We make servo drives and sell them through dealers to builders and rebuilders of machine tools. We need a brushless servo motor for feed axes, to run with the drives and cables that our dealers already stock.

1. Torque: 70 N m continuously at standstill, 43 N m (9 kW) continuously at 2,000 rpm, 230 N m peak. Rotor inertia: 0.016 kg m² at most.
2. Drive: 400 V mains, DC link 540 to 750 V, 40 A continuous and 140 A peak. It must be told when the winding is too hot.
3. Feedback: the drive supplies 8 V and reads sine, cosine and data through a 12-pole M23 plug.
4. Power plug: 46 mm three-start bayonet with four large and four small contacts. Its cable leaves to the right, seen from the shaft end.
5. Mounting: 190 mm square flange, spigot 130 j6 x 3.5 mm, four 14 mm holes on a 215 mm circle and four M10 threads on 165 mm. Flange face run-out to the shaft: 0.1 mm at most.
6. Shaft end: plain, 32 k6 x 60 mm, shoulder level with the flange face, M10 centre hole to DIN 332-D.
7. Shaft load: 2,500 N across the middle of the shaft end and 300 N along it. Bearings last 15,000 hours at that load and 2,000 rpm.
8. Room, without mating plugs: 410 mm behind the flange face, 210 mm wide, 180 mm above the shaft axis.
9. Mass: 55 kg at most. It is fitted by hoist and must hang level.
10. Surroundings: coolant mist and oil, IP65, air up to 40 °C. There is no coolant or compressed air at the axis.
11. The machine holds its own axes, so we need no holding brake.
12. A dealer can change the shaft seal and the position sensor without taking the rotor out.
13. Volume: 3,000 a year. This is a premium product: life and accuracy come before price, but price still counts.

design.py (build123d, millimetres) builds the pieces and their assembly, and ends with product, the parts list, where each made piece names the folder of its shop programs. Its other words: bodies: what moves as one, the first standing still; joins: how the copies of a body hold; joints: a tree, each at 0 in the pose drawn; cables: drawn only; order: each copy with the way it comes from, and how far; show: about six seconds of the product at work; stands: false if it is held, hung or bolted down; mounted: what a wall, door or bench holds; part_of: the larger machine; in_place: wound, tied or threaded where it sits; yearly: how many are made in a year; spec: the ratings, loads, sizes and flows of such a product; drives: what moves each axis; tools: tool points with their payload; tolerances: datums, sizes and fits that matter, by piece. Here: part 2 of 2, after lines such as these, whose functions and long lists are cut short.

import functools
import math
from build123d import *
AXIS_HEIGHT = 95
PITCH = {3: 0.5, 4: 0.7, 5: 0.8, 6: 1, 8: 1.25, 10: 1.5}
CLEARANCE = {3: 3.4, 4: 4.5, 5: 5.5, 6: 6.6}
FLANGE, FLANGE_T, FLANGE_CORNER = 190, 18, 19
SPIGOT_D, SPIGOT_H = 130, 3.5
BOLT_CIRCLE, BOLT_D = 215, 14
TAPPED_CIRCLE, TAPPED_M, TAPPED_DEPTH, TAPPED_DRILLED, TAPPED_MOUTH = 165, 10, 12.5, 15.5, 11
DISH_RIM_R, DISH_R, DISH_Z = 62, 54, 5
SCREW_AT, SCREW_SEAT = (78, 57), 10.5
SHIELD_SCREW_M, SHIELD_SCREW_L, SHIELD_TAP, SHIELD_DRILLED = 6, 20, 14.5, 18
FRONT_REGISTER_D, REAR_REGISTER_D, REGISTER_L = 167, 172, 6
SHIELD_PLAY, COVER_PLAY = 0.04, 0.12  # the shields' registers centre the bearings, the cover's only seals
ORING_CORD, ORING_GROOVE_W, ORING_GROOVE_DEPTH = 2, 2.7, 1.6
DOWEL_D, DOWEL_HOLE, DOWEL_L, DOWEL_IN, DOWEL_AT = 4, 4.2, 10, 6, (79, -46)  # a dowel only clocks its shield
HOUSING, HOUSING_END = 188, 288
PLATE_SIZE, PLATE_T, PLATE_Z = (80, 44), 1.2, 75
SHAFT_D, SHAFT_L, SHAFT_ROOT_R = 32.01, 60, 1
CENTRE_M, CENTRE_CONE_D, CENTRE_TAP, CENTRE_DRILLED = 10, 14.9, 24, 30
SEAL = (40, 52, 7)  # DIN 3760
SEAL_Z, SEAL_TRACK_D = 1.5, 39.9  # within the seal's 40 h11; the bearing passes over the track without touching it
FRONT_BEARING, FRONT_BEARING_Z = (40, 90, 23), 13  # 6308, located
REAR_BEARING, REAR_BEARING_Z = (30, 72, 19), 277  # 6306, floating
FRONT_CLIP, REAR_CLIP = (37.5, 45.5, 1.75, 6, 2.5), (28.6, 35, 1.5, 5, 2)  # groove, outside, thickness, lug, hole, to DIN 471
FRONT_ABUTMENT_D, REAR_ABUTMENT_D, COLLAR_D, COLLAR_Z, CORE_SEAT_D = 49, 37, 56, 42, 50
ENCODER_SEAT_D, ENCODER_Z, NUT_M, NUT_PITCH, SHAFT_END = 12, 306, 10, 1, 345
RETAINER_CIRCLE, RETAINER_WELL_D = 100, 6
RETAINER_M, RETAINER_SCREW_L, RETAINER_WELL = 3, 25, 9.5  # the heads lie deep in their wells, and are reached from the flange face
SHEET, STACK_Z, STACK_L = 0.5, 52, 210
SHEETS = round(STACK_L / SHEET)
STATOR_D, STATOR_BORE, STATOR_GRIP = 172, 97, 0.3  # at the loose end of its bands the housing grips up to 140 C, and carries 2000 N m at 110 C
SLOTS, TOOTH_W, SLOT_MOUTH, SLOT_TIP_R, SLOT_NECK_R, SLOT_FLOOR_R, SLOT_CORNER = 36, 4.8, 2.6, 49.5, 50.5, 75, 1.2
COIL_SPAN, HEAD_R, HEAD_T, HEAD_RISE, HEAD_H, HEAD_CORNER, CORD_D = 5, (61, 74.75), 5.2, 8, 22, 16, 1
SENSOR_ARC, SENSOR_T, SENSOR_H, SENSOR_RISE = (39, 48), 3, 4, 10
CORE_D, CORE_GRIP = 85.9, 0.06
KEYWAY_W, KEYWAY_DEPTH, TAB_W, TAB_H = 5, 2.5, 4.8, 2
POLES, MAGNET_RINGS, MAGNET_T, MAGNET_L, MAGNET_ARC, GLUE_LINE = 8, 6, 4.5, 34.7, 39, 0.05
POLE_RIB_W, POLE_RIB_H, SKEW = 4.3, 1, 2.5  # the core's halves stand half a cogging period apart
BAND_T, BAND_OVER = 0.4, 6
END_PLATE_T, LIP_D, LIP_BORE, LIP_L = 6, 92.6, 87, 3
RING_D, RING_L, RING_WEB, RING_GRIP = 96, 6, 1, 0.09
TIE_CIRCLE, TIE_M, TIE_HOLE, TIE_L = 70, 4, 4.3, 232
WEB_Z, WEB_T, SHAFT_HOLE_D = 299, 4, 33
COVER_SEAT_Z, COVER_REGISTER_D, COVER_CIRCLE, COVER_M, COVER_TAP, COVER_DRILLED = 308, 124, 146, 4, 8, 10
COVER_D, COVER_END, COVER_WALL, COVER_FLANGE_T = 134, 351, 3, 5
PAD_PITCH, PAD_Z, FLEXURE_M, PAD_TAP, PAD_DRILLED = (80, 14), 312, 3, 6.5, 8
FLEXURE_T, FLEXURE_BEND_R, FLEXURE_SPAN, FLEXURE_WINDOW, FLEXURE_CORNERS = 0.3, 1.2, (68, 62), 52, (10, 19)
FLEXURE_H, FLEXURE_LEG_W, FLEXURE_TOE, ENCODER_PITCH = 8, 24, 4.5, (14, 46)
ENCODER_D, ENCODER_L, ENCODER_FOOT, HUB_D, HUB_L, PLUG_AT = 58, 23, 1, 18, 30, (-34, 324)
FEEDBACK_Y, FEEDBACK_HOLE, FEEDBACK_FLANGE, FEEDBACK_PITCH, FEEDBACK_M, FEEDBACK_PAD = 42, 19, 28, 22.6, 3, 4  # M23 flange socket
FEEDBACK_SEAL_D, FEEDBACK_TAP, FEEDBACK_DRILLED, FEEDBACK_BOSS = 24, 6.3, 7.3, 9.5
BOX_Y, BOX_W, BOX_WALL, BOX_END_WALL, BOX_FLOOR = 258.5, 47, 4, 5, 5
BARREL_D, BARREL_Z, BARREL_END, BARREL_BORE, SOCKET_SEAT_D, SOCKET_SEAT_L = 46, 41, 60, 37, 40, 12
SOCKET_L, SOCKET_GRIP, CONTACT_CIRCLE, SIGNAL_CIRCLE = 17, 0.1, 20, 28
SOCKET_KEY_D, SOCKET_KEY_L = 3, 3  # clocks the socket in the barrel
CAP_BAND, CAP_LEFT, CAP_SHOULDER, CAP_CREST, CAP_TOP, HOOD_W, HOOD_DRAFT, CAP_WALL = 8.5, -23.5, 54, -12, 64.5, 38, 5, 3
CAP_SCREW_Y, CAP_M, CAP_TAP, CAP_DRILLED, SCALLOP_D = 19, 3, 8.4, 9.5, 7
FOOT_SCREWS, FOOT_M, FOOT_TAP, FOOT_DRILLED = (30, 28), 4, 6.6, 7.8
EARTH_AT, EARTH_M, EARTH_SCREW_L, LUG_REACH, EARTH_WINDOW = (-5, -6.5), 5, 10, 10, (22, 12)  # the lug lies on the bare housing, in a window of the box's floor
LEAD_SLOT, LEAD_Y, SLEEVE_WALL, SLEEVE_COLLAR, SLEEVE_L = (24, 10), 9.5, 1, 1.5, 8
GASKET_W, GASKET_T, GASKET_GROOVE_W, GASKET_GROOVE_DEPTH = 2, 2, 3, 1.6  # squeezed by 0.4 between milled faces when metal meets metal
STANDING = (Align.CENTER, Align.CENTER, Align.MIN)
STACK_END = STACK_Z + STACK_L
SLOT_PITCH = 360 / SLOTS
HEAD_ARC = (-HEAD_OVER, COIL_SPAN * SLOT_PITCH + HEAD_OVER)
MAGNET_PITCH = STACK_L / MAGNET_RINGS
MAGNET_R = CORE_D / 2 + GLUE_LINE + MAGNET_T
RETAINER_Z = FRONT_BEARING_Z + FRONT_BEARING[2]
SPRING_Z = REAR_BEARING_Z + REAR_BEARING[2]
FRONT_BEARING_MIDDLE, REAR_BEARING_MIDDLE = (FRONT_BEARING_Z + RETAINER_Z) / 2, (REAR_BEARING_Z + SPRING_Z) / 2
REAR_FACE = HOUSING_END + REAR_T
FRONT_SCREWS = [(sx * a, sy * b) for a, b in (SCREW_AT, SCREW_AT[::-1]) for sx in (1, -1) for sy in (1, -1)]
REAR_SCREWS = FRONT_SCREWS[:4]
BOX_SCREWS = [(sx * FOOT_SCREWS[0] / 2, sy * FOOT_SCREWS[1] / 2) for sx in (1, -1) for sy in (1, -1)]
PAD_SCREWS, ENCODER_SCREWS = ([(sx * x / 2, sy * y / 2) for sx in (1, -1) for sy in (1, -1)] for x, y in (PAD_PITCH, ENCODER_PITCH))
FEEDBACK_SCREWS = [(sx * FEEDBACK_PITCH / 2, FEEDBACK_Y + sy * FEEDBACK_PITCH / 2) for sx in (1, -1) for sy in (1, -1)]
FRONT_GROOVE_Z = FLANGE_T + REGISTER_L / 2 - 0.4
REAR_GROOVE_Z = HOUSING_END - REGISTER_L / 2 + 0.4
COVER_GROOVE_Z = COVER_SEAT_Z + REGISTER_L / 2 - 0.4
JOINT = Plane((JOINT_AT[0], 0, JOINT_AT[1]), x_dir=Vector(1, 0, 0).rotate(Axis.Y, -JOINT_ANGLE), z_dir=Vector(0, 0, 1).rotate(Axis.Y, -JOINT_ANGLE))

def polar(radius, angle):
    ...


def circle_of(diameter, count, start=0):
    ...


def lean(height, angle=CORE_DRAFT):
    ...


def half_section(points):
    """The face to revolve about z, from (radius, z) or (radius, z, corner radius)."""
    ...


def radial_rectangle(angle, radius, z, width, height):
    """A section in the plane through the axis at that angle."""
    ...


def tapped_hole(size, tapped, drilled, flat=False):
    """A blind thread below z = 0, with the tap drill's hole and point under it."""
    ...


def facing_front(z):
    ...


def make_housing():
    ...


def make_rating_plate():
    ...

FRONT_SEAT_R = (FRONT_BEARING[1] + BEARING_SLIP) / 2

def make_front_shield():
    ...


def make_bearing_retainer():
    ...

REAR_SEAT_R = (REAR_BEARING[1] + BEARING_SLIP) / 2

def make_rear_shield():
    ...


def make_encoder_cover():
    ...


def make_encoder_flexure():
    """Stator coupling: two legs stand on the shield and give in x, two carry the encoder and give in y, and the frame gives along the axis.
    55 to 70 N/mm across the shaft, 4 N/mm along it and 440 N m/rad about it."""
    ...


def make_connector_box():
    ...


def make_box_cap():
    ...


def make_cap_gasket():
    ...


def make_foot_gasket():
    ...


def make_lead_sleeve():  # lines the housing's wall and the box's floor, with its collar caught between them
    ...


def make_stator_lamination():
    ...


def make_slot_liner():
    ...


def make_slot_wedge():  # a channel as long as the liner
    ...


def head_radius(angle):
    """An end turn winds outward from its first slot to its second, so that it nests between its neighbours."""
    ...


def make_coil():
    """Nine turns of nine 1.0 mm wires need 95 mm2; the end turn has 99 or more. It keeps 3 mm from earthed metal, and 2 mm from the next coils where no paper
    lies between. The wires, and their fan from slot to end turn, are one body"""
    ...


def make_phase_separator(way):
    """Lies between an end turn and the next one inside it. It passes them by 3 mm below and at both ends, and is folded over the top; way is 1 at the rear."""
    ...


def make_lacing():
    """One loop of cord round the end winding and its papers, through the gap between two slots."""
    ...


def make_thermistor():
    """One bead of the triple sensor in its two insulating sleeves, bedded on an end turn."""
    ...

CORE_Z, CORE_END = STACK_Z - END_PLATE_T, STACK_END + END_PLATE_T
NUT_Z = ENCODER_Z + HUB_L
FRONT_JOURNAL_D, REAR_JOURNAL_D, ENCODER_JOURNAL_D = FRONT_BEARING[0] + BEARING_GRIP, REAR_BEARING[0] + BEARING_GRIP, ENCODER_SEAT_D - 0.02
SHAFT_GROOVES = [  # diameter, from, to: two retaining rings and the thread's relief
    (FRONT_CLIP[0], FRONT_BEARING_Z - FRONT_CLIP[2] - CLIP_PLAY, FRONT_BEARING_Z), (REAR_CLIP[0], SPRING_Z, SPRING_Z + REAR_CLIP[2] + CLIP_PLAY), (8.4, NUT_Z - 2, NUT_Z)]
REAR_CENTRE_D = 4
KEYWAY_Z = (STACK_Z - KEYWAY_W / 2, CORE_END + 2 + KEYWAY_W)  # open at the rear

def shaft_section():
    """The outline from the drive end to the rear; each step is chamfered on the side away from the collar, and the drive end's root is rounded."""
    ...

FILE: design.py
def make_shaft():
    cone = (CENTRE_CONE_D - CENTRE_M) / 2 / math.tan(math.radians(30))
    with BuildPart() as shaft:
        revolve(half_section([(0, -SHAFT_L), *shaft_section(), (0, SHAFT_END)]), Axis.Z)
        for d, a, b in SHAFT_GROOVES:
            revolve(half_section([(d / 2, a), (COLLAR_D, a), (COLLAR_D, b), (d / 2, b)]), Axis.Z, mode=Mode.SUBTRACT)
        with BuildSketch(Plane((0, CORE_SEAT_D / 2 - KEYWAY_DEPTH, sum(KEYWAY_Z) / 2), x_dir=(0, 0, 1), z_dir=(0, 1, 0))):
            SlotOverall(KEYWAY_Z[1] - KEYWAY_Z[0], KEYWAY_W)
        extrude(amount=2 * KEYWAY_DEPTH, mode=Mode.SUBTRACT)
        with Locations(facing_front(-SHAFT_L)):
            add(tapped_hole(CENTRE_M, CENTRE_TAP, CENTRE_DRILLED), mode=Mode.SUBTRACT)
            CounterSinkHole(CENTRE_M / 2, CENTRE_CONE_D / 2, cone, 60)
        revolve(half_section([(0, SHAFT_END), (REAR_CENTRE_D / 2, SHAFT_END), (0, SHAFT_END - lean(REAR_CENTRE_D / 2, 60))]), Axis.Z, mode=Mode.SUBTRACT)
    return shaft.part


def make_rotor_lamination():
    """Its ribs locate the magnets. They stand half the skew off the tab, and the rear half of the core is stacked face down."""
    with BuildPart() as lamination:
        with BuildSketch():
            Circle(CORE_D / 2)
            with PolarLocations(CORE_D / 2, POLES, SKEW / 2):
                Rectangle(2 * POLE_RIB_H, POLE_RIB_W)
            Circle(CORE_SEAT_D / 2, mode=Mode.SUBTRACT)
            with Locations((0, CORE_SEAT_D / 2)):  # the tab that drives the shaft's keyway
                Rectangle(TAB_W, 2 * TAB_H)
            with PolarLocations(TIE_CIRCLE / 2, 4):
                Circle(TIE_HOLE / 2, mode=Mode.SUBTRACT)
        extrude(amount=SHEET)
    return lamination.part


END_PLATE_L = END_PLATE_T + LIP_L
END_PLATE_OUTSIDE = [(MAGNET_R, 0), (MAGNET_R, 0.5), (LIP_D / 2, 2), (LIP_D / 2, END_PLATE_L)]
END_PLATE_INSIDE = [(LIP_BORE / 2, END_PLATE_L), (LIP_BORE / 2, END_PLATE_T), (CORE_SEAT_D / 2 + 0.4, END_PLATE_T), (CORE_SEAT_D / 2, END_PLATE_T - 0.4), (CORE_SEAT_D / 2, 0)]


def make_rotor_end_plate():  # thick enough to be drilled when the finished rotor is balanced
    with BuildPart() as plate:
        revolve(half_section(END_PLATE_OUTSIDE + END_PLATE_INSIDE), Axis.Z)
        with PolarLocations(TIE_CIRCLE / 2, 4):
            Hole(TIE_HOLE / 2, END_PLATE_T)
    return plate.part


RING_SEAT_R, RING_COVER_R, RING_STEP = (LIP_D - RING_GRIP) / 2, LIP_D / 2 + BAND_T + 0.05, RING_WEB + END_PLATE_L - BAND_OVER - 0.3
RING_INSIDE = [(RING_COVER_R + 0.3, RING_L), (RING_COVER_R, RING_L - 0.3), (RING_COVER_R, RING_STEP), (RING_SEAT_R + 0.2, RING_STEP), (RING_SEAT_R, RING_STEP - 0.2),
               (RING_SEAT_R, RING_WEB), (LIP_BORE / 2, RING_WEB), (LIP_BORE / 2, 0)]


def make_band_ring():  # shrunk on the end plate's lip, over the edge of the band
    with BuildPart() as ring:
        revolve(half_section([(RING_D / 2, 0), (RING_D / 2, RING_L), *RING_INSIDE]), Axis.Z)
    return ring.part


def make_magnet():
    with BuildPart() as magnet:
        revolve(half_section([(MAGNET_R - MAGNET_T, 0), (MAGNET_R, 0), (MAGNET_R, MAGNET_L), (MAGNET_R - MAGNET_T, MAGNET_L)]), Axis.Z, MAGNET_ARC)
    return magnet.part


def make_rotor_band():
    end = [(r, STACK_L / 2 + z) for r, z in END_PLATE_OUTSIDE[1:-1]] + [(LIP_D / 2, STACK_L / 2 + BAND_OVER)]
    inside = [(r, -z) for r, z in end[::-1]] + end
    with BuildPart() as band:
        revolve(half_section(inside + [(r + BAND_T, z) for r, z in inside[::-1]]), Axis.Z)
    return band.part


# ---------------------------------------------------------------- bought parts

def ball_track(bore, outside, width, play):
    with BuildPart() as track:
        with Locations((0, 0, width / 2)):
            Torus((bore + outside) / 4, 0.15 * (outside - bore) + play)
    return track.part


def make_bearing_inner(bore, outside, width):
    r0, r1 = bore / 2, bore / 2 + 0.16 * (outside - bore)
    with BuildPart() as ring:
        revolve(half_section([(r0, 0, 1), (r1, 0), (r1, width), (r0, width, 1)]), Axis.Z)
        add(ball_track(bore, outside, width, 0.03), mode=Mode.SUBTRACT)
    return ring.part


def make_bearing_outer(bore, outside, width):
    """The outer ring, with the balls' track and both seals as one body."""
    r0, r1, r2 = bore / 2 + 0.16 * (outside - bore) + 0.05, outside / 2 - 0.14 * (outside - bore), outside / 2
    with BuildPart() as ring:
        revolve(half_section([(r0, 0.6), (r1, 0.6), (r1, 0), (r2, 0, 1), (r2, width, 1), (r1, width), (r1, width - 0.6), (r0, width - 0.6)]), Axis.Z)
        add(ball_track(bore, outside, width, 0))
    return ring.part


def make_retaining_ring(groove, outside, thickness, lug, hole):
    gap = 15
    with BuildPart() as ring:
        revolve(half_section([(groove / 2, 0), (outside / 2, 0), (outside / 2, thickness), (groove / 2, thickness)]), Axis.Z, 360 - gap)
        with BuildSketch():
            with Locations(*[polar((groove + lug) / 2 + 0.4, a) for a in (gap / 3, -gap * 4 / 3)]):
                Circle(lug / 2 - 0.3)
        extrude(amount=thickness)
        with Locations(*[polar((groove + lug) / 2 + 0.6, a) for a in (gap / 3, -gap * 4 / 3)]):
            Hole(hole / 2, thickness)
    return ring.part


def make_wave_spring():
    thickness, gap = 0.8, WEB_Z - SPRING_Z
    swing = (gap + 0.2 - thickness) / 2
    with BuildPart() as spring:
        loft([radial_rectangle(a, 33, gap / 2 + swing * math.sin(math.radians(4 * a)), 5, thickness) for a in (7.5 * k for k in range(48))])
    return spring.part


def make_shaft_seal():
    r0, r1, w = SEAL[0] / 2 - 0.15, SEAL[1] / 2 + 0.14, SEAL[2]
    with BuildPart() as seal:
        revolve(half_section([(r1, 0, 0.4), (r1, w, 0.6), (r0 + 0.6, w), (r0 + 1, 4), (r0, 2), (r0 + 0.8, 0.6), (r0 + 2.6, 0.6, 0.6), (r0 + 2.6, w - 1.8, 0.6), (r1 - 1.8, w - 1.8, 0.6), (r1 - 1.8, 0, 0.4)]), Axis.Z)
    return seal.part


def make_o_ring(register):
    """Lies in the groove of a register of that diameter."""
    with BuildPart() as ring:
        Torus(register / 2 - ORING_GROOVE_DEPTH / 2, ORING_CORD / 2)
    return ring.part


def make_face_o_ring(seat):
    """Lies in a counterbore of that diameter."""
    with BuildPart() as ring:
        Torus((seat - ORING_CORD) / 2, ORING_CORD / 2)
    return ring.part


def make_encoder_body():
    with BuildPart() as body:
        revolve(half_section([(HUB_D / 2 + 0.05, ENCODER_FOOT), (ENCODER_D / 2, ENCODER_FOOT, 0.5), (ENCODER_D / 2, ENCODER_L - 8), (ENCODER_D / 2 - 0.8, ENCODER_L - 8), (ENCODER_D / 2 - 0.8, ENCODER_L, 2),
                              (HUB_D / 2 + 0.05, ENCODER_L)]), Axis.Z)
        with Locations(*ENCODER_SCREWS):  # bosses for the flexure's feet
            Cylinder(3.5, ENCODER_FOOT, align=STANDING)
            Hole(FLEXURE_M / 2, 7)
        with Locations((-4, PLUG_AT[0] + 1, PLUG_AT[1] - PAD_Z - FLEXURE_T)):  # keyed header
            Box(10, 11, 16)
        with Locations((-2, PLUG_AT[0], PLUG_AT[1] - PAD_Z - FLEXURE_T)):
            Box(6, 6, 13, mode=Mode.SUBTRACT)
            with Locations((0, -3.5, 3)):
                Box(6, 1, 2, mode=Mode.SUBTRACT)
    return body.part


def make_encoder_plug():
    with BuildPart() as plug:
        Box(11, 6, 13.06, align=(Align.MIN, Align.CENTER, Align.CENTER))
        with Locations((3, -3.5, 3)):
            Box(6, 1, 2)
    return plug.part


def make_encoder_hub():
    with BuildPart() as hub:
        revolve(half_section([(ENCODER_SEAT_D / 2 + 0.5, 0), (HUB_D / 2, 0), (HUB_D / 2, HUB_L), (ENCODER_SEAT_D / 2, HUB_L), (ENCODER_SEAT_D / 2, 0.5)]), Axis.Z)
    return hub.part


FEEDBACK_FLANGE_T, FEEDBACK_BACK = 2.5, 10


def make_feedback_socket():
    """M23 x 1, twelve pins."""
    with BuildPart() as socket:
        with BuildSketch():
            RectangleRounded(FEEDBACK_FLANGE, FEEDBACK_FLANGE, 2.5)
            with GridLocations(FEEDBACK_PITCH, FEEDBACK_PITCH, 2, 2):
                Circle(CLEARANCE[FEEDBACK_M] / 2, mode=Mode.SUBTRACT)
        extrude(amount=FEEDBACK_FLANGE_T)
        revolve(half_section([(0, -FEEDBACK_BACK), (9.2, -FEEDBACK_BACK), (9.2, 0), (10.5, 0), (10.5, 8), (11.5, 9), (11.5, 17), (10.8, 18), (9.5, 18), (9.5, 7), (0, 7)]), Axis.Z)
        with BuildSketch(Plane.XY.offset(7)):
            with Locations(*circle_of(12.5, 9), *circle_of(5, 3)):
                Circle(0.5)
        extrude(amount=7)
    return socket.part


INSERT_D, INSERT_FACE = 36, 4
POWER_CONTACTS, SIGNAL_CONTACTS = circle_of(CONTACT_CIRCLE, 4), circle_of(SIGNAL_CIRCLE, 4, 45)
POWER_PIN, SIGNAL_PIN = (3.6, 5.6), (1.6, 2.6)  # pin and crimp barrel
CONTACT_SUNK = 3  # each barrel lies that deep in its own chamber: 5.8 mm of air and over 11 of creepage between power and sensor contacts
CONTACT_BACK, CONTACT_STOP = CONTACT_SUNK - SOCKET_SEAT_L, INSERT_FACE - CONTACT_SUNK


def make_socket_shell():
    """Three-start bayonet shell, pressed into the box's barrel; z = 0 is the barrel's end."""
    r, seat = BARREL_D / 2, (SOCKET_SEAT_D + SOCKET_GRIP) / 2
    with BuildPart() as shell:
        revolve(half_section([(INSERT_D / 2, -SOCKET_SEAT_L), (seat - 0.6, -SOCKET_SEAT_L), (seat, 1 - SOCKET_SEAT_L), (seat, 0), (r, 0), (r, 4), (r + 0.5, 4.8), (r + 0.5, SOCKET_L - 0.5),
                              (r, SOCKET_L), (r - 3, SOCKET_L), (r - 3, INSERT_FACE), (INSERT_D / 2, INSERT_FACE)]), Axis.Z)
        ramp = Solid.make_loft([radial_rectangle(185 - 14 * k, r + 0.5, 19.5 - 1.45 * k, 4, 5).outer_wire() for k in range(10)])
        with PolarLocations(0, 3):
            add(ramp, mode=Mode.SUBTRACT)
        with Locations(Plane((*polar(r, 112), 4.5), z_dir=(*polar(1, 112), 0))):  # locking pin of the insert
            Hole(1.5, 1.2)
        with BuildSketch():  # key
            with Locations((0, -SOCKET_SEAT_D / 2)):
                Circle(SOCKET_KEY_D / 2 - 0.1)
        extrude(amount=0.5 - SOCKET_KEY_L)
    return shell.part


def make_socket_insert():
    with BuildPart() as insert:
        with BuildSketch(Plane.XY.offset(-SOCKET_SEAT_L)):
            Circle(INSERT_D / 2)
        extrude(amount=SOCKET_SEAT_L + INSERT_FACE)
        for places, (pin, barrel) in ((POWER_CONTACTS, POWER_PIN), (SIGNAL_CONTACTS, SIGNAL_PIN)):
            with Locations(*[Pos(x, y, -SOCKET_SEAT_L) * Rot(180, 0, 0) for x, y in places]):
                CounterBoreHole(pin / 2, barrel / 2, SOCKET_SEAT_L + CONTACT_STOP, SOCKET_SEAT_L + INSERT_FACE)
        with BuildSketch(Plane.XY.offset(INSERT_FACE)):  # shroud, with the keyway
            Circle(INSERT_D / 2)
            Circle(INSERT_D / 2 - 1.5, mode=Mode.SUBTRACT)
            with Locations((0, -INSERT_D / 2)):
                Rectangle(4, 6, mode=Mode.SUBTRACT)
        extrude(amount=SOCKET_L - INSERT_FACE - 1)
    return insert.part


def make_contact(pin, barrel):
    """Crimped on its lead, then pushed in from behind; the clip that latches it, and lets it go to an extractor, is not drawn"""
    with BuildPart() as contact:
        revolve(half_section([(0, CONTACT_BACK), (barrel / 2, CONTACT_BACK), (barrel / 2, CONTACT_STOP), (pin / 2, CONTACT_STOP), (pin / 2, SOCKET_L - 2, 0.4 * pin), (0, SOCKET_L - 2)]), Axis.Z)
    return contact.part


LUG_T, LUG_H, LUG_W = 1, 10, 10
EARTH_WASHER, TOOTHED_WASHER = (5.3, 10, 0.5), (5.3, 10, 1.2)  # the teeth, which bite through the oxide, are not drawn


def make_earth_lug():
    with BuildPart() as lug:
        with BuildSketch():
            with Locations((LUG_REACH / 2, 0)):
                SlotCenterToCenter(LUG_REACH, LUG_W)
            Circle(CLEARANCE[EARTH_M] / 2, mode=Mode.SUBTRACT)
        extrude(amount=LUG_T)
        with BuildSketch():
            with Locations((LUG_REACH, 0)):
                Circle(3)
        extrude(amount=LUG_H)
    return lug.part


def make_cap_screw(size, length):
    """ISO 4762."""
    head, key = {3: (5.5, 2.5), 4: (7, 3), 5: (8.5, 4), 6: (10, 5)}[size]
    r, tip = size / 2, min(0.12 * size, 0.6)
    with BuildPart() as screw:
        revolve(half_section([(0, -length), (r - tip, -length), (r, tip - length), (r, 0), (head / 2, 0), (head / 2, 0.9 * size), (head / 2 - 0.1 * size, size), (0, size)]), Axis.Z)
        with BuildSketch(Plane.XY.offset(size)):
            RegularPolygon(key / 2, 6, major_radius=False)
        extrude(amount=-0.55 * size, mode=Mode.SUBTRACT)
    return screw.part


def make_nut(size, flats, height):
    with BuildPart() as nut:
        with BuildSketch():
            RegularPolygon(flats / 2, 6, major_radius=False)
        extrude(amount=height)
        c = 0.1 * flats
        revolve(half_section([(size / 2, 0), (flats / 2, 0), (flats / 2 + c, 0.6 * c), (flats / 2 + c, height - 0.6 * c), (flats / 2, height), (size / 2, height)]), Axis.Z, mode=Mode.INTERSECT)
    return nut.part


def make_washer(bore, outside, thickness):
    with BuildPart() as washer:
        with BuildSketch():
            Circle(outside / 2)
            Circle(bore / 2, mode=Mode.SUBTRACT)
        extrude(amount=thickness)
    return washer.part


def make_pin(diameter, start, end):
    with BuildPart() as pin:
        with BuildSketch(Plane.XY.offset(start)):
            Circle(diameter / 2)
        extrude(amount=end - start)
        chamfer(pin.edges().filter_by(GeomType.CIRCLE), 0.4)
    return pin.part


# ---------------------------------------------------------------- assembly

MOTOR = Location(Plane((0, 0, AXIS_HEIGHT), x_dir=(-1, 0, 0), z_dir=(0, 1, 0)))
BOX = Pos(0, BOX_Y, AXIS_HEIGHT + HOUSING / 2)
CAP = BOX * Location(JOINT)
SOCKET = BOX * Location(Plane.YZ.offset(BARREL_END)) * Pos(0, BARREL_Z)
SINK = (GASKET_GROOVE_DEPTH - GASKET_T) / 2
SLOT_ANGLES = [(k + 0.5) * SLOT_PITCH for k in range(SLOTS)]
HEAD_FOOT = STACK_END + HEAD_RISE
SENSED_COILS, SENSOR_Z = (4, 5, 6), STACK_END + SENSOR_RISE  # one coil of each phase, counted from 0
MAGNET_ANGLES = [(pole + 0.5) * 360 / POLES - MAGNET_ARC / 2 + (SKEW if ring < MAGNET_RINGS / 2 else -SKEW) / 2 for ring in range(MAGNET_RINGS) for pole in range(POLES)]
EARTH = BOX * Pos(*EARTH_AT, TOOTHED_WASHER[2])


def at(z, x=0, y=0, turn=0):
    return MOTOR * Pos(x, y, z) * Rot(0, 0, turn)


def reversed_at(z, x=0, y=0, turn=0):
    return at(z, x, y, turn) * Rot(180, 0, 0)


if __name__ == "__main__":
    stator_lamination, rotor_lamination = make_stator_lamination(), make_rotor_lamination()
    liner, wedge, coil, lacing, magnet = make_slot_liner(), make_slot_wedge(), make_coil(), make_lacing(), make_magnet()
    front_separator, rear_separator, thermistor = make_phase_separator(-1), make_phase_separator(1), make_thermistor()
    end_plate, band_ring, tie_rod, tie_nut = make_rotor_end_plate(), make_band_ring(), make_pin(TIE_M, -TIE_L, 0), make_nut(TIE_M, 7, 3.2)
    shield_screw, retainer_screw, dowel = make_cap_screw(SHIELD_SCREW_M, SHIELD_SCREW_L), make_cap_screw(RETAINER_M, RETAINER_SCREW_L), make_pin(DOWEL_D, 0, DOWEL_L)
    cover_screw, box_screw, cap_screw = make_cap_screw(COVER_M, 12), make_cap_screw(FOOT_M, 10), make_cap_screw(CAP_M, 16)
    flexure_screw, feedback_screw = make_cap_screw(FLEXURE_M, 6), make_cap_screw(FEEDBACK_M, 8)
    power_contact, signal_contact = make_contact(*POWER_PIN), make_contact(*SIGNAL_PIN)
    assembly = Compound(children=[
        at(0) * make_housing(),  # Housing-1
        Location(Plane((HOUSING / 2, PLATE_Z, AXIS_HEIGHT), x_dir=(0, 1, 0), z_dir=(1, 0, 0))) * make_rating_plate(),  # Rating plate-1
        *[at(STACK_Z + k * SHEET) * stator_lamination for k in range(SHEETS)],  # Stator lamination
        *[at(STACK_Z, turn=a) * liner for a in SLOT_ANGLES],  # Slot liner
        *[at(STACK_Z, turn=a) * wedge for a in SLOT_ANGLES],  # Slot wedge
        *[at(STACK_Z + STACK_L / 2, turn=a) * coil for a in SLOT_ANGLES[::2]],  # Coil
        *[at(STACK_Z - HEAD_RISE, turn=a) * front_separator for a in SLOT_ANGLES[::2]],  # Phase separator
        *[at(HEAD_FOOT, turn=a) * rear_separator for a in SLOT_ANGLES[::2]],  # Rear phase separator
        *[place * lacing for a in SLOT_ANGLES[::2] for place in (reversed_at(STACK_Z - HEAD_RISE, turn=a - SLOT_PITCH / 2), at(HEAD_FOOT, turn=a - SLOT_PITCH / 2))],  # Lacing
        *[at(SENSOR_Z, turn=SLOT_ANGLES[2 * k]) * thermistor for k in SENSED_COILS],  # Thermistor
        at(0) * make_shaft(),  # Shaft-1
        *[at(STACK_Z + k * SHEET) * rotor_lamination for k in range(SHEETS // 2)],  # Rotor lamination
        *[reversed_at(STACK_Z + (k + 1) * SHEET, turn=180) * rotor_lamination for k in range(SHEETS // 2, SHEETS)],  # Rotor lamination
        *[place * end_plate for place in (reversed_at(STACK_Z), at(STACK_END))],  # Rotor end plate
        *[at(STACK_Z + (STACK_L + TIE_L) / 2, x, y) * tie_rod for x, y in circle_of(TIE_CIRCLE, 4)],  # Tie rod
        *[place(z, x, y) * tie_nut for place, z in ((reversed_at, CORE_Z), (at, CORE_END)) for x, y in circle_of(TIE_CIRCLE, 4)],  # Tie nut
        *[at(STACK_Z + (k // POLES + 0.5) * MAGNET_PITCH - MAGNET_L / 2, turn=a) * magnet for k, a in enumerate(MAGNET_ANGLES)],  # Magnet
        at(STACK_Z + STACK_L / 2) * make_rotor_band(),  # Rotor band-1
        *[place * band_ring for place in (at(STACK_Z - END_PLATE_L - RING_WEB), reversed_at(STACK_END + END_PLATE_L + RING_WEB))],  # Band ring
        at(0) * make_front_shield(),  # Front shield-1
        at(FRONT_BEARING_Z) * make_bearing_outer(*FRONT_BEARING),  # Front bearing outer ring-1
        at(FRONT_BEARING_Z) * make_bearing_inner(*FRONT_BEARING),  # Front bearing inner ring-1
        at(FRONT_BEARING_Z - FRONT_CLIP[2]) * make_retaining_ring(*FRONT_CLIP),  # Front retaining ring-1
        at(RETAINER_Z) * make_bearing_retainer(),  # Bearing retainer-1
        *[reversed_at(DISH_Z + RETAINER_WELL, x, y) * retainer_screw for x, y in circle_of(RETAINER_CIRCLE, 4)],  # Retainer screw
        at(SEAL_Z) * make_shaft_seal(),  # Shaft seal-1
        at(FRONT_GROOVE_Z) * make_o_ring(FRONT_REGISTER_D),  # Front O-ring-1
        *[place * dowel for place in (at(FLANGE_T + DOWEL_IN - DOWEL_L, *DOWEL_AT), at(HOUSING_END - DOWEL_IN, *DOWEL_AT))],  # Dowel
        *[reversed_at(SCREW_SEAT, x, y) * shield_screw for x, y in FRONT_SCREWS],  # Shield screw
        at(0) * make_rear_shield(),  # Rear shield-1
        *[at(REAR_FACE, x, y) * shield_screw for x, y in REAR_SCREWS],  # Shield screw
        at(REAR_BEARING_Z) * make_bearing_outer(*REAR_BEARING),  # Rear bearing outer ring-1
        at(REAR_BEARING_Z) * make_bearing_inner(*REAR_BEARING),  # Rear bearing inner ring-1
        at(SPRING_Z) * make_retaining_ring(*REAR_CLIP),  # Rear retaining ring-1
        at(SPRING_Z) * make_wave_spring(),  # Wave spring-1
        at(REAR_GROOVE_Z) * make_o_ring(REAR_REGISTER_D),  # Rear O-ring-1
        at(PAD_Z + FLEXURE_T) * make_encoder_body(),  # Encoder body-1
        at(ENCODER_Z) * make_encoder_hub(),  # Encoder hub-1
        at(PLUG_AT[1], -5, PLUG_AT[0]) * make_encoder_plug(),  # Encoder plug-1
        at(NUT_Z) * make_washer(10.5, 20, 2),  # Encoder washer-1
        at(NUT_Z + 2) * make_nut(NUT_M, 16, 5),  # Encoder nut-1
        at(PAD_Z - FLEXURE_H) * make_encoder_flexure(),  # Encoder flexure-1
        *[reversed_at(PAD_Z, x, y) * flexure_screw for x, y in ENCODER_SCREWS],  # Flexure screw
        *[at(PAD_Z + FLEXURE_T, x, y) * flexure_screw for x, y in PAD_SCREWS],  # Flexure screw
        at(0) * make_encoder_cover(),  # Encoder cover-1
        at(COVER_GROOVE_Z) * make_o_ring(COVER_REGISTER_D),  # Cover O-ring-1
        *[at(COVER_SEAT_Z + COVER_FLANGE_T, x, y) * cover_screw for x, y in circle_of(COVER_CIRCLE, 4, 45)],  # Cover screw
        at(COVER_END - ORING_GROOVE_DEPTH / 2, 0, FEEDBACK_Y) * make_face_o_ring(FEEDBACK_SEAL_D),  # Feedback O-ring-1
        at(COVER_END, 0, FEEDBACK_Y) * make_feedback_socket(),  # Feedback socket-1
        *[at(COVER_END + FEEDBACK_FLANGE_T, x, y) * feedback_screw for x, y in FEEDBACK_SCREWS],  # Feedback screw
        BOX * Pos(0, LEAD_Y) * make_lead_sleeve(),  # Lead sleeve-1
        BOX * Pos(0, 0, SINK) * make_foot_gasket(),  # Foot gasket-1
        BOX * make_connector_box(),  # Connector box-1
        *[BOX * Pos(x, y, BOX_FLOOR) * box_screw for x, y in BOX_SCREWS],  # Box screw
        BOX * Pos(*EARTH_AT) * make_washer(*TOOTHED_WASHER),  # Toothed washer-1
        EARTH * make_earth_lug(),  # Earth lug-1
        EARTH * Pos(0, 0, LUG_T) * make_washer(*EARTH_WASHER),  # Earth washer-1
        EARTH * Pos(0, 0, LUG_T + EARTH_WASHER[2]) * make_cap_screw(EARTH_M, EARTH_SCREW_L),  # Earth screw-1
        SOCKET * make_socket_shell(),  # Power socket shell-1
        SOCKET * make_socket_insert(),  # Power socket insert-1
        *[SOCKET * Pos(x, y) * power_contact for x, y in POWER_CONTACTS],  # Power contact
        *[SOCKET * Pos(x, y) * signal_contact for x, y in SIGNAL_CONTACTS],  # Signal contact
        CAP * Pos(0, 0, SINK) * make_cap_gasket(),  # Cap gasket-1
        CAP * make_box_cap(),  # Box cap-1
        *[CAP * Pos(0, y, CAP_BAND) * cap_screw for y in (CAP_SCREW_Y, -CAP_SCREW_Y)],  # Cap screw
    ])


def copies(name, count, first=1):
    return [f"{name}-{k}" for k in range(first, first + count)]


def made(folder, material, finish, **more):
    return {"folder": folder, "material": material, "finish": finish, **more}


def bought(name, material, finish, **more):
    return {"bought": name, "material": material, "finish": finish, **more}


def thread(size, start, end, male=False, pitch=None):
    return {"male": male, "d": size, "pitch": pitch or PITCH[size], "from": list(start), "to": list(end)}


def limits(nominal, lower, upper, z, drawn=None):
    """The band of a round face on the axis, from the limits of its nominal size."""
    drawn = drawn or nominal
    return {"at": [*polar(drawn / 2, 30), z], "size": [round(nominal + limit - drawn, 3) for limit in (lower, upper)]}


def put(names, way, travel):
    return {"put": [names] if isinstance(names, str) else names, "from": way, "travel": travel}


def point(place, x=0, y=0, z=0):
    return list((place * Pos(x, y, z)).position)


def outward(angle):
    return point(Pos(0, 0, -AXIS_HEIGHT) * MOTOR, *polar(1, angle))


def way_point(place, position, direction):
    start = (place * Pos(*position)).position
    return ["frame", list(start), list(((place * Pos(*position) * Pos(*direction)).position - start).normalized())]


def lead(diameter, finish, *points):
    return {"d": diameter, "finish": finish, "through": list(points)}


def through_sleeve(x, y):
    return [way_point(BOX, (x, LEAD_Y + y, z), (0, 0, 1)) for z in (-1, 4)]


def round_axis(radius, angle, z, outward=0, along=1, rearward=0):
    """A cable's point by radius and angle, and its heading in the same terms."""
    return way_point(MOTOR, (*polar(radius, angle), z), Vector(*polar(outward, angle), rearward) + Vector(*polar(along, angle + 90)))


def phase_lead(coil, angle, x, contact):
    """From the outside of a coil's rear end turn, up through the sleeve to its contact."""
    start = (*polar(head_radius(angle - SLOT_ANGLES[2 * coil]) + HEAD_T / 2, angle), HEAD_FOOT + 1.5)
    return [way_point(MOTOR, start, (-0.15 * (start[0] + x), 1, -0.4)), *through_sleeve(x, 0), *into_contact(POWER_CONTACTS[contact])]


def into_contact(place):
    """The last stretch is straight. The lead is long enough to be crimped above the open box."""
    return [way_point(SOCKET, (*place, z), (0, 0, 1)) for z in (-SOCKET_SEAT_L - 4, CONTACT_BACK)]


def sensor_end(coil, end, along=1):
    """Where a lead leaves the first or the last end of the thermistor on that coil."""
    angle = SENSOR_ARC[end]
    return round_axis(head_radius(angle) + (HEAD_T + SENSOR_T) / 2, SLOT_ANGLES[2 * coil] + angle, SENSOR_Z + SENSOR_H / 2, 0.5 if end or along < 0 else -0.5, along)

def sensor_leads():
    """Out to the first thermistor, from each over the tip of its end turn to the next, and back from the last, nearer the stack."""
    first, last, level = SENSED_COILS[0], SENSED_COILS[-1], SENSOR_Z + SENSOR_H / 2
    tips = {coil: SLOT_ANGLES[2 * coil] + HEAD_ARC[1] for coil in (first - 1, *SENSED_COILS)}
    out = [sensor_end(first, 0, -1), round_axis(SENSOR_LEAD_R, tips[first - 1], level, along=-1), round_axis(SENSOR_LEAD_R + 1, 104, level - 3, 0.2, -1, -0.3)]
    back = [sensor_end(last, 1), round_axis(SENSOR_LEAD_R + 1, tips[last] + 1, level - 4, 0, 0, -1), *[round_axis(SENSOR_LEAD_R + 1, a, level - 8, along=-1) for a in range(170, 100, -22)]]
    return [[*out, *through_sleeve(8, 1.2), *into_contact(SIGNAL_CONTACTS[3])], [*back, *through_sleeve(8, -1.2), *into_contact(SIGNAL_CONTACTS[2])],
            *[[sensor_end(a, 1), round_axis(SENSOR_LEAD_R, tips[a], level), sensor_end(b, 0)] for a, b in zip(SENSED_COILS, SENSED_COILS[1:])]]


def link(z, coil, next_coil):
    """A sleeved wire that leaves the inside of one coil's rear end turn, runs round inside the others and lands on the next coil."""
    (leave, clear), (near, land) = LINK_ANGLES
    first, last = (SLOT_PITCH / 2 + 2 * SLOT_PITCH * k for k in (coil, next_coil))
    steps = math.ceil((last + near - first - clear) / 25)
    level = [round_axis(LINK_R, first + clear + (last + near - first - clear) * k / steps, z) for k in range(steps + 1)] if steps else [round_axis(LINK_R, first + clear, z)]
    return [round_axis(head_radius(leave) - HEAD_T / 2 - 1, first + leave, z, -0.6), *level, round_axis(head_radius(land) - HEAD_T / 2 - 1, last + land, z, 0.6)]


# Neighbouring coils are 80 electrical degrees apart. Each phase has six in series, counted from 0 and in the order of the current, with their sense;
# they lie within 20 degrees of their mean, and the phases 120 apart. The last coils meet in the star.
PHASES = {
    "U": [(1, -1), (6, -1), (8, 1), (10, -1), (15, -1), (17, 1)],
    "V": [(3, -1), (5, 1), (7, -1), (12, -1), (14, 1), (16, -1)],
    "W": [(2, 1), (4, -1), (9, -1), (11, 1), (13, -1), (18, -1)]}
LINK_D, LINK_R, LINK_ANGLES, LINK_Z = 4, 55.3, ((7, 17), (-3, 4)), {"V": HEAD_FOOT + 5, "U": HEAD_FOOT + 9.5, "W": HEAD_FOOT + 14}
SERIES_LINKS = [(LINK_Z[name], a, b) for name, coils in PHASES.items() for (a, _), (b, _) in zip(coils, coils[1:])]
STAR_LINKS = [(LINK_Z[a], PHASES[a][-1][0], PHASES[b][-1][0]) for a, b in ("VU", "UW")]
SENSOR_LEAD_D, SENSOR_LEAD_R = 2, 80

FRONT, REAR, UP, RIGHT = [0, -1, 0], [0, 1, 0], [0, 0, 1], [1, 0, 0]
OFF_JOINT = list(JOINT.z_dir)
STATOR_SHEETS, ROTOR_SHEETS = copies("Stator lamination", SHEETS), copies("Rotor lamination", SHEETS)
FRONT_SEPARATORS, REAR_SEPARATORS, THERMISTORS = copies("Phase separator", SLOTS // 2), copies("Rear phase separator", SLOTS // 2), copies("Thermistor", len(SENSED_COILS))
LINERS, WEDGES, COILS, LACINGS = copies("Slot liner", SLOTS), copies("Slot wedge", SLOTS), copies("Coil", SLOTS // 2), copies("Lacing", SLOTS)
MAGNETS, CONTACTS = copies("Magnet", POLES * MAGNET_RINGS), copies("Power contact", 4) + copies("Signal contact", 4)
PAINT, DIE_CAST = "#26242c paint", "aluminium A380"
ENCODER = "optical sin/cos encoder, single-turn with data memory, 12 mm hollow shaft, 8 V 0.1 A, to 115 C"
POWER_SOCKET = "bayonet power socket, 4 + 4 rear-release crimp contacts, 630 V 57 A"
PHASE_PAPER = "aramid insulating paper 0.25 mm, class F"
FRONT_BALL_BEARING = "deep-groove ball bearing 6308-2RS C3, 40 x 90 x 23, with FKM lips and polyurea grease, to 150 C"
REAR_BALL_BEARING = "deep-groove ball bearing 6306-2RS C3, 30 x 72 x 19, with FKM lips and polyurea grease, to 150 C"

product = {
    "name": "Permanent-magnet servo motor, 190 mm flange",
    "yearly": 3000,
    "pieces": {
        "Housing": made("housing", "aluminium 6063-T6", PAINT),
        "Rating plate": made("rating_plate", "aluminium 5052-H32", "aluminium"),
        "Front shield": made("front_shield", DIE_CAST, "aluminium"),
        "Rear shield": made("rear_shield", DIE_CAST, PAINT),
        "Encoder cover": made("encoder_cover", DIE_CAST, PAINT),
        "Connector box": made("connector_box", DIE_CAST, PAINT),
        "Box cap": made("box_cap", DIE_CAST, PAINT),
        "Bearing retainer": made("bearing_retainer", "mild steel S235", "zinc steel"),
        "Shaft": made("shaft", "steel C45", "steel", threads=[thread(NUT_M, (0, 0, NUT_Z), (0, 0, SHAFT_END), True, NUT_PITCH)]),
        "Stator lamination": made("stator_lamination", "electrical steel M400-50A", "steel"),
        "Rotor lamination": made("rotor_lamination", "electrical steel M400-50A", "steel"),
        "Rotor end plate": made("rotor_end_plate", "stainless steel 303", "stainless steel"),
        "Band ring": made("band_ring", "stainless steel 304", "stainless steel"),
        "Slot wedge": made("slot_wedge", "PPS-GF40", "#c9b27c plastic"),
        "Encoder flexure": made("encoder_flexure", "stainless spring steel 301", "stainless steel"),
        "Lead sleeve": made("lead_sleeve", "silicone", "#a8402a rubber"),
        "Foot gasket": made("foot_gasket", "rubber FKM", "black rubber"),
        "Cap gasket": made("cap_gasket", "rubber FKM", "black rubber"),
        "Coil": bought("enamelled copper winding wire 1.0 mm, class 200: 9 turns of 9 strands, 33 A", "copper", "copper", grams=385),
        "Slot liner": bought("creased aramid slot liner 0.3 mm, class F", "aramid paper", "#efe6cf plastic", grams=3.5),
        "Phase separator": bought(PHASE_PAPER, "aramid paper", "#efe6cf plastic", grams=0.3),
        "Rear phase separator": bought(PHASE_PAPER, "aramid paper", "#efe6cf plastic", grams=0.3),
        "Lacing": bought("polyester lacing cord 1 mm", "polyester cord", "white fabric", grams=0.1),
        "Thermistor": bought("PTC winding thermistor 150 C to DIN 44082, one of a triple, double-sleeved for reinforced insulation, 4 kV", "epoxy", "blue plastic", grams=1),
        "Magnet": bought("NdFeB arc magnet N42UH, R47.5 x R43 x 34.7, nickel plated", "NdFeB", "nickel", grams=36.2),
        "Rotor band": bought("glass-fibre banding tape with epoxy, 0.4 mm", "epoxy GRP", "#d8cf9a plastic", grams=50),
        "Tie rod": {"bought": f"ROD M{TIE_M}x{TIE_L}"},
        "Tie nut": {"bought": f"ISO4032 M{TIE_M}"},
        "Front bearing outer ring": bought(FRONT_BALL_BEARING, "bearing steel 100Cr6", "steel", grams=470),
        "Front bearing inner ring": bought(FRONT_BALL_BEARING, "bearing steel 100Cr6", "steel", grams=170),
        "Rear bearing outer ring": bought(REAR_BALL_BEARING, "bearing steel 100Cr6", "steel", grams=260),
        "Rear bearing inner ring": bought(REAR_BALL_BEARING, "bearing steel 100Cr6", "steel", grams=90),
        "Front retaining ring": bought("retaining ring (circlip) DIN 471 40 x 1.75", "spring steel", "blackened steel", grams=7, flexible=True),
        "Rear retaining ring": bought("retaining ring (circlip) DIN 471 30 x 1.5", "spring steel", "blackened steel", grams=4, flexible=True),
        "Wave spring": bought("bearing preload wave spring 71 x 61, 0.8 thick, 4.5 free, 210 N at 3", "spring steel", "steel", grams=7, flexible=True),
        "Shaft seal": bought("radial shaft lip seal DIN 3760 A 40 x 52 x 7, FKM", "rubber FKM", "#3a1f1c rubber", grams=12),
        "Front O-ring": {"bought": "ORING 163x2", "material": "rubber FKM"},
        "Rear O-ring": {"bought": "ORING 168x2", "material": "rubber FKM"},
        "Cover O-ring": {"bought": "ORING 120x2", "material": "rubber FKM"},
        "Feedback O-ring": {"bought": "ORING 20x2", "material": "rubber FKM"},
        "Encoder body": bought(ENCODER, "aluminium", "aluminium", grams=170, threads=[thread(FLEXURE_M, (x, y, 0), (x, y, 7)) for x, y in ENCODER_SCREWS]),
        "Encoder hub": bought(ENCODER, "stainless steel", "stainless steel", grams=40),
        "Encoder plug": bought("keyed 12-pole crimp plug", "PBT-GF30 V0", "white plastic", grams=2),
        "Encoder washer": {"bought": f"ISO7089 M{NUT_M}"},
        "Encoder nut": {"bought": f"ISO4035 M{NUT_M}x{NUT_PITCH}"},
        "Feedback socket": bought("M23 flange socket, 12 pins, 160 V 7 A", "brass", "nickel", grams=45),
        "Power socket shell": bought(POWER_SOCKET, "aluminium", "aluminium", grams=28),
        "Power socket insert": bought(POWER_SOCKET, "PA6-GF30 V0", "#2b1216 plastic", grams=22),
        "Power contact": bought(POWER_SOCKET, "brass", "brass", grams=3.3),
        "Signal contact": bought(POWER_SOCKET, "brass", "brass", grams=0.7),
        "Earth lug": bought("upright ring terminal M5 for 6 mm2 earth wire", "copper", "tin", grams=3),
        "Toothed washer": bought("toothed earthing washer DIN 6798 A for M5", "spring steel", "zinc steel", grams=0.3),
        "Dowel": {"bought": f"ISO2338 {DOWEL_D}x{DOWEL_L}"},
        "Shield screw": {"bought": f"ISO4762 M{SHIELD_SCREW_M}x{SHIELD_SCREW_L}", "finish": "blackened steel"},
        "Retainer screw": bought(f"sealing socket cap screw M{RETAINER_M} x {RETAINER_SCREW_L}, 10.9, with an FKM ring under its head", "steel", "zinc steel", grams=1.6,
                                 threads=[thread(RETAINER_M, (0, 0, 0), (0, 0, -RETAINER_SCREW_L), True)]),
        "Cover screw": {"bought": f"ISO4762 M{COVER_M}x12", "finish": "blackened steel"},
        "Flexure screw": {"bought": f"ISO4762 M{FLEXURE_M}x6"},
        "Feedback screw": {"bought": f"ISO4762 M{FEEDBACK_M}x8"},
        "Box screw": {"bought": f"ISO4762 M{FOOT_M}x10"},
        "Earth washer": {"bought": f"DIN137 M{EARTH_M}"},
        "Earth screw": {"bought": f"ISO4762 M{EARTH_M}x{EARTH_SCREW_L}", "finish": "zinc steel"},
        "Cap screw": {"bought": f"ISO4762 M{CAP_M}x16", "finish": "blackened steel"},
    },
    "bodies": {
        "frame": ["Housing-1"],
        "rotor": ["Shaft-1", *ROTOR_SHEETS, *MAGNETS, "Rotor band-1", *copies("Rotor end plate", 2), *copies("Band ring", 2), *copies("Tie rod", 4), *copies("Tie nut", 8),
                  "Front bearing inner ring-1", "Rear bearing inner ring-1", "Front retaining ring-1", "Rear retaining ring-1", "Encoder hub-1", "Encoder washer-1", "Encoder nut-1"],
    },
    # All screws and nuts but the earth screw are set with threadlocker, which is not listed as a join
    "joins": [
        *[[a, b, "weld"] for a, b in zip(STATOR_SHEETS, STATOR_SHEETS[1:])],
        *[[sheet, "Housing-1", "press"] for sheet in STATOR_SHEETS],
        *[[part, "Shaft-1", "press"] for part in (*ROTOR_SHEETS, *copies("Rotor end plate", 2), "Front bearing inner ring-1", "Rear bearing inner ring-1")],
        # The resin bonds each liner, and the glue each magnet, to every sheet that it touches; one sheet is listed for each
        *[[liner, STATOR_SHEETS[SHEETS // 2], "glue"] for liner in LINERS],
        *[[COILS[k], parts[(2 * k + side) % SLOTS], "glue"] for parts in (LINERS, WEDGES) for k in range(SLOTS // 2) for side in (0, COIL_SPAN)],
        *[[loop, (FRONT_SEPARATORS, REAR_SEPARATORS)[k % 2][k // 2 - 1], "tie"] for k, loop in enumerate(LACINGS)],
        *[[separator, coil, "glue"] for separators in (FRONT_SEPARATORS, REAR_SEPARATORS) for separator, coil in zip(separators, COILS)],
        *[[sensor, COILS[k], "glue"] for sensor, k in zip(THERMISTORS, SENSED_COILS)],
        *[[magnet, ROTOR_SHEETS[(2 * (k // POLES) + 1) * SHEETS // (2 * MAGNET_RINGS)], "glue"] for k, magnet in enumerate(MAGNETS)],
        *[["Rotor band-1", magnet, "glue"] for magnet in MAGNETS],
        *[[ring, plate, "press"] for ring, plate in zip(copies("Band ring", 2), copies("Rotor end plate", 2))],
        ["Front retaining ring-1", "Shaft-1", "snap"], ["Rear retaining ring-1", "Shaft-1", "snap"],
        ["Shaft seal-1", "Front shield-1", "press"], ["Dowel-1", "Housing-1", "press"], ["Dowel-2", "Housing-1", "press"],
        ["Power socket shell-1", "Connector box-1", "press"],  # with a retaining compound that also seals it
        ["Encoder plug-1", "Encoder body-1", "press"],  # it latches as sold; the latch is not drawn
        ["Foot gasket-1", "Connector box-1", "glue"], ["Cap gasket-1", "Box cap-1", "glue"],  # adhesive-backed, so that they stay in their grooves
        ["Rating plate-1", "Housing-1", "glue"],
    ],
    "tolerances": {
        "Housing": {"features": [limits(STATOR_D, -0.02, 0.02, STACK_END), limits(FRONT_REGISTER_D, -0.02, 0.02, FRONT_GROOVE_Z)]},  # JS7
        "Stator lamination": {"features": [limits(STATOR_D + STATOR_GRIP, -0.05, 0.07, SHEET / 2)]},
        "Rotor lamination": {"features": [limits(CORE_SEAT_D, -0.04, 0.04, SHEET / 2)]},
        "Rotor end plate": {"features": [limits(LIP_D, -0.017, 0.017, END_PLATE_T)]},  # js7
        "Shaft": {"features": [
            limits(round(SHAFT_D), 0.002, 0.018, -SHAFT_L / 2, SHAFT_D),  # k6
            limits(FRONT_BEARING[0], 0.002, 0.018, FRONT_BEARING_MIDDLE, FRONT_JOURNAL_D),  # k6
            limits(CORE_SEAT_D + CORE_GRIP, -0.008, 0.008, STACK_END),  # js6
            limits(REAR_BEARING[0], 0.002, 0.015, REAR_BEARING_MIDDLE, REAR_JOURNAL_D),  # k6
            limits(ENCODER_SEAT_D, -0.024, -0.006, ENCODER_Z + HUB_L / 2, ENCODER_JOURNAL_D)]},  # g7
        "Front shield": {"features": [
            limits(SPIGOT_D, -0.011, 0.014, -SPIGOT_H / 2),  # j6
            limits(FRONT_REGISTER_D - SHIELD_PLAY, -0.02, 0.02, FLANGE_T + REGISTER_L - 1),  # js7
            limits(FRONT_BEARING[1], 0, 0.035, FRONT_BEARING_MIDDLE, 2 * FRONT_SEAT_R)]},  # H7
        "Rear shield": {"features": [
            limits(REAR_REGISTER_D - SHIELD_PLAY, -0.02, 0.02, HOUSING_END - REGISTER_L + 1),  # js7
            limits(REAR_BEARING[1], 0, 0.03, REAR_BEARING_MIDDLE, 2 * REAR_SEAT_R)]},  # H7
    },
    "joints": [{"name": "shaft", "type": "hinge", "on": "frame", "moves": "rotor", "at": point(MOTOR), "axis": FRONT}],
    # 54 turns a phase and 5.3 mWb a pole give 2.1 N m an ampere: 70 N m at 33 A, 230 N m at 125 A; 2000 rpm at 255 V between lines.
    # Rated is the torque held for good at standstill (430 W in the copper). It falls with speed to 43 N m, or 9 kW, at 2000 rpm (160 W in the copper, 320 W
    # in iron, seals and bearings). Fins and the machine's flange shed 7 W/K: along that line the housing rises by 70 K at most, and the winding by 90 of class F's 105.
    # All coils and all magnets, north and south in turn, make the torque; one of each is named
    "drives": [{"joint": "shaft", "by": ["Coil-1", "Magnet-1"], "rated": 70, "peak": 230, "speed": 12000, "brake": False}],
    "tools": [{"on": "Shaft-1", "at": point(MOTOR, z=-SHAFT_L / 2), "payload_kg": 250}],
    # Power rail: the drive's inverter (DC link 540 to 750 V), 33 A and 125 A peak, by three contacts of the power socket and three 6 mm2 leads to the
    # phases. Five links join each phase's coils in series, and two close the star. The fourth contact earths the housing by a screw of its own.
    # A coil's two tails run inside its end turn to where its links or lead leave, and are not drawn
    # Thermistors: one on each phase, in series, on the drive's 5 V, 2 mA input, by two signal contacts and double-insulated leads. The other two signal contacts
    # are for a brake, and stay free.
    # Encoder rail: the drive's 8 V, 0.1 A, by the feedback socket and a shielded harness, which also carries sine, cosine and data.
    # The fuses, the overcurrent trip, the stop button and the contactor belong to the drive's cabinet.
    "cables": [
        *[lead(4.4, colour, *phase_lead(PHASES[name][0][0], angle, x, contact))
          for name, angle, x, contact, colour in (("U", 76, -7, 1, "brown plastic"), ("W", 89, -2.3, 0, "grey plastic"), ("V", 102.5, 2.4, 3, "black plastic"))],
        lead(4.4, "green plastic", way_point(EARTH, (LUG_REACH, 0, LUG_H), (0, 0, 1)), *into_contact(POWER_CONTACTS[2])),
        *[lead(SENSOR_LEAD_D, "blue plastic", *way) for way in sensor_leads()],
        *[lead(LINK_D, "yellow plastic", *link(*ends)) for ends in SERIES_LINKS + STAR_LINKS],
        lead(4, "grey plastic", way_point(MOTOR, (6, PLUG_AT[0], PLUG_AT[1]), (1, 0, 0)), way_point(MOTOR, (46, 0, PLUG_AT[1]), (0, 1, 0)),
             way_point(MOTOR, (16, FEEDBACK_Y, PLUG_AT[1]), (-1, 0, 0)), way_point(MOTOR, (0, FEEDBACK_Y, COVER_END - FEEDBACK_BACK), (0, 0, 1))),
    ],
    "order": [
        {"put": ["Housing-1"]}, put("Dowel-1", FRONT, 20), put("Dowel-2", REAR, 20),
        {"group": "stator", "steps": [
            {"put": STATOR_SHEETS[:1]}, *[put(sheet, REAR, 10) for sheet in STATOR_SHEETS[1:]],
            put(LINERS, REAR, 230), *[{"put": [coil], "in_place": "wound"} for coil in COILS], put(WEDGES, REAR, 250),
            put(FRONT_SEPARATORS, FRONT, 35), put(REAR_SEPARATORS, REAR, 35), put(THERMISTORS, REAR, 30), {"put": LACINGS, "in_place": "tied"}]},
        put("@stator", REAR, 280),  # into the housing at 160 C, with the leads under their opening; the encoder stores the angle that results
        {"group": "drive end", "steps": [
            {"put": ["Shaft-1"]},
            {"group": "core", "steps": [  # stacked on a keyed mandrel and clamped, then heated and shrunk on as one
                {"put": ["Rotor end plate-1"]}, *[put(sheet, REAR, 10) for sheet in ROTOR_SHEETS], put("Rotor end plate-2", REAR, 20),
                put(copies("Tie rod", 4), REAR, 240), put(copies("Tie nut", 4), FRONT, 20), put(copies("Tie nut", 4, 5), REAR, 20)]},
            put("@core", REAR, 320), *[put(magnet, outward(MAGNET_ANGLES[k] + MAGNET_ARC / 2), 20) for k, magnet in enumerate(MAGNETS)],
            {"put": ["Rotor band-1"], "in_place": "wound"}, put("Band ring-1", FRONT, 120), put("Band ring-2", REAR, 90),  # then magnetised, and balanced in two planes
            put(["Rear bearing outer ring-1", "Rear bearing inner ring-1"], REAR, 80), put("Rear retaining ring-1", REAR, 60),
            {"group": "front bearing", "steps": [{"put": ["Bearing retainer-1"]}, put(["Front bearing outer ring-1", "Front bearing inner ring-1"], FRONT, 10)]},
            put("@front bearing", FRONT, 110), put("Front retaining ring-1", FRONT, 80),
            {"group": "flange", "steps": [{"put": ["Front shield-1"]}, put("Front O-ring-1", REAR, 30)]},
            put("@flange", FRONT, 110), put(copies("Retainer screw", 4), FRONT, 50), put("Shaft seal-1", FRONT, 80)]},
        put("@drive end", FRONT, 340), put(copies("Shield screw", 8), FRONT, 40),
        {"group": "rear end", "steps": [{"put": ["Rear shield-1"]}, put("Wave spring-1", FRONT, 40), put("Rear O-ring-1", FRONT, 20), put("Cover O-ring-1", REAR, 20)]},
        put("@rear end", REAR, 80), put(copies("Shield screw", 4, 9), REAR, 40),
        {"group": "encoder", "steps": [{"put": ["Encoder body-1", "Encoder hub-1"]}, put("Encoder flexure-1", FRONT, 15), put(copies("Flexure screw", 4), FRONT, 20)]},
        put("@encoder", REAR, 50), put("Encoder washer-1", REAR, 20), put("Encoder nut-1", REAR, 20), put(copies("Flexure screw", 4, 5), REAR, 40), put("Encoder plug-1", [-1, 0, 0], 20),
        {"group": "cover", "steps": [{"put": ["Encoder cover-1"]}, put("Feedback O-ring-1", REAR, 10), put("Feedback socket-1", REAR, 20), put(copies("Feedback screw", 4), REAR, 30)]},
        put("@cover", REAR, 50), put(copies("Cover screw", 4), REAR, 50),
        {"group": "box", "steps": [{"put": ["Connector box-1"]}, put(["Power socket shell-1", "Power socket insert-1"], RIGHT, 40), put("Foot gasket-1", [0, 0, -1], 10)]},
        put("Lead sleeve-1", UP, 20), put("@box", UP, 20), put(copies("Box screw", 4), UP, 70),
        *[put(part, UP, 70) for part in ("Toothed washer-1", "Earth lug-1", "Earth washer-1", "Earth screw-1")],
        {"put": CONTACTS, "path": [[-37, 0, 0], [0, 0, 45]]},  # crimped first, and latched into the insert through the open cap
        {"group": "cap", "steps": [{"put": ["Box cap-1"]}, put("Cap gasket-1", list(-JOINT.z_dir), 10)]},
        put("@cap", OFF_JOINT, 30), put(copies("Cap screw", 2), OFF_JOINT, 50), put("Rating plate-1", RIGHT, 10),
    ],
    "show": [{"move": {"shaft": 90}, "seconds": 0.8}, {"move": {"shaft": 180}, "seconds": 0.8}, {"move": {"shaft": 1260}, "seconds": 2.6, "steady": True}, {"move": {"shaft": 0}, "seconds": 1.8}],
    "stands": False, "mounted": ["Front shield-1"], "part_of": "machine tool feed axis",
    "spec": {
        "grams": 55000, "volts": 400, "watts": 9000, "ip": 65, "size": [FLANGE, None, None],
        "mates": [["Front shield-1", f"PCD {BOLT_CIRCLE}"], ["Front shield-1", f"PCD {TAPPED_CIRCLE}"], ["Shaft-1", f"M{CENTRE_M}"]],
        "loads": [{"on": "Shaft-1", "newtons": 2500, "way": [0, 0, -1], "at": point(MOTOR, z=-SHAFT_L / 2)}, {"joint": "shaft", "newton_metres": 230}],
    },
}
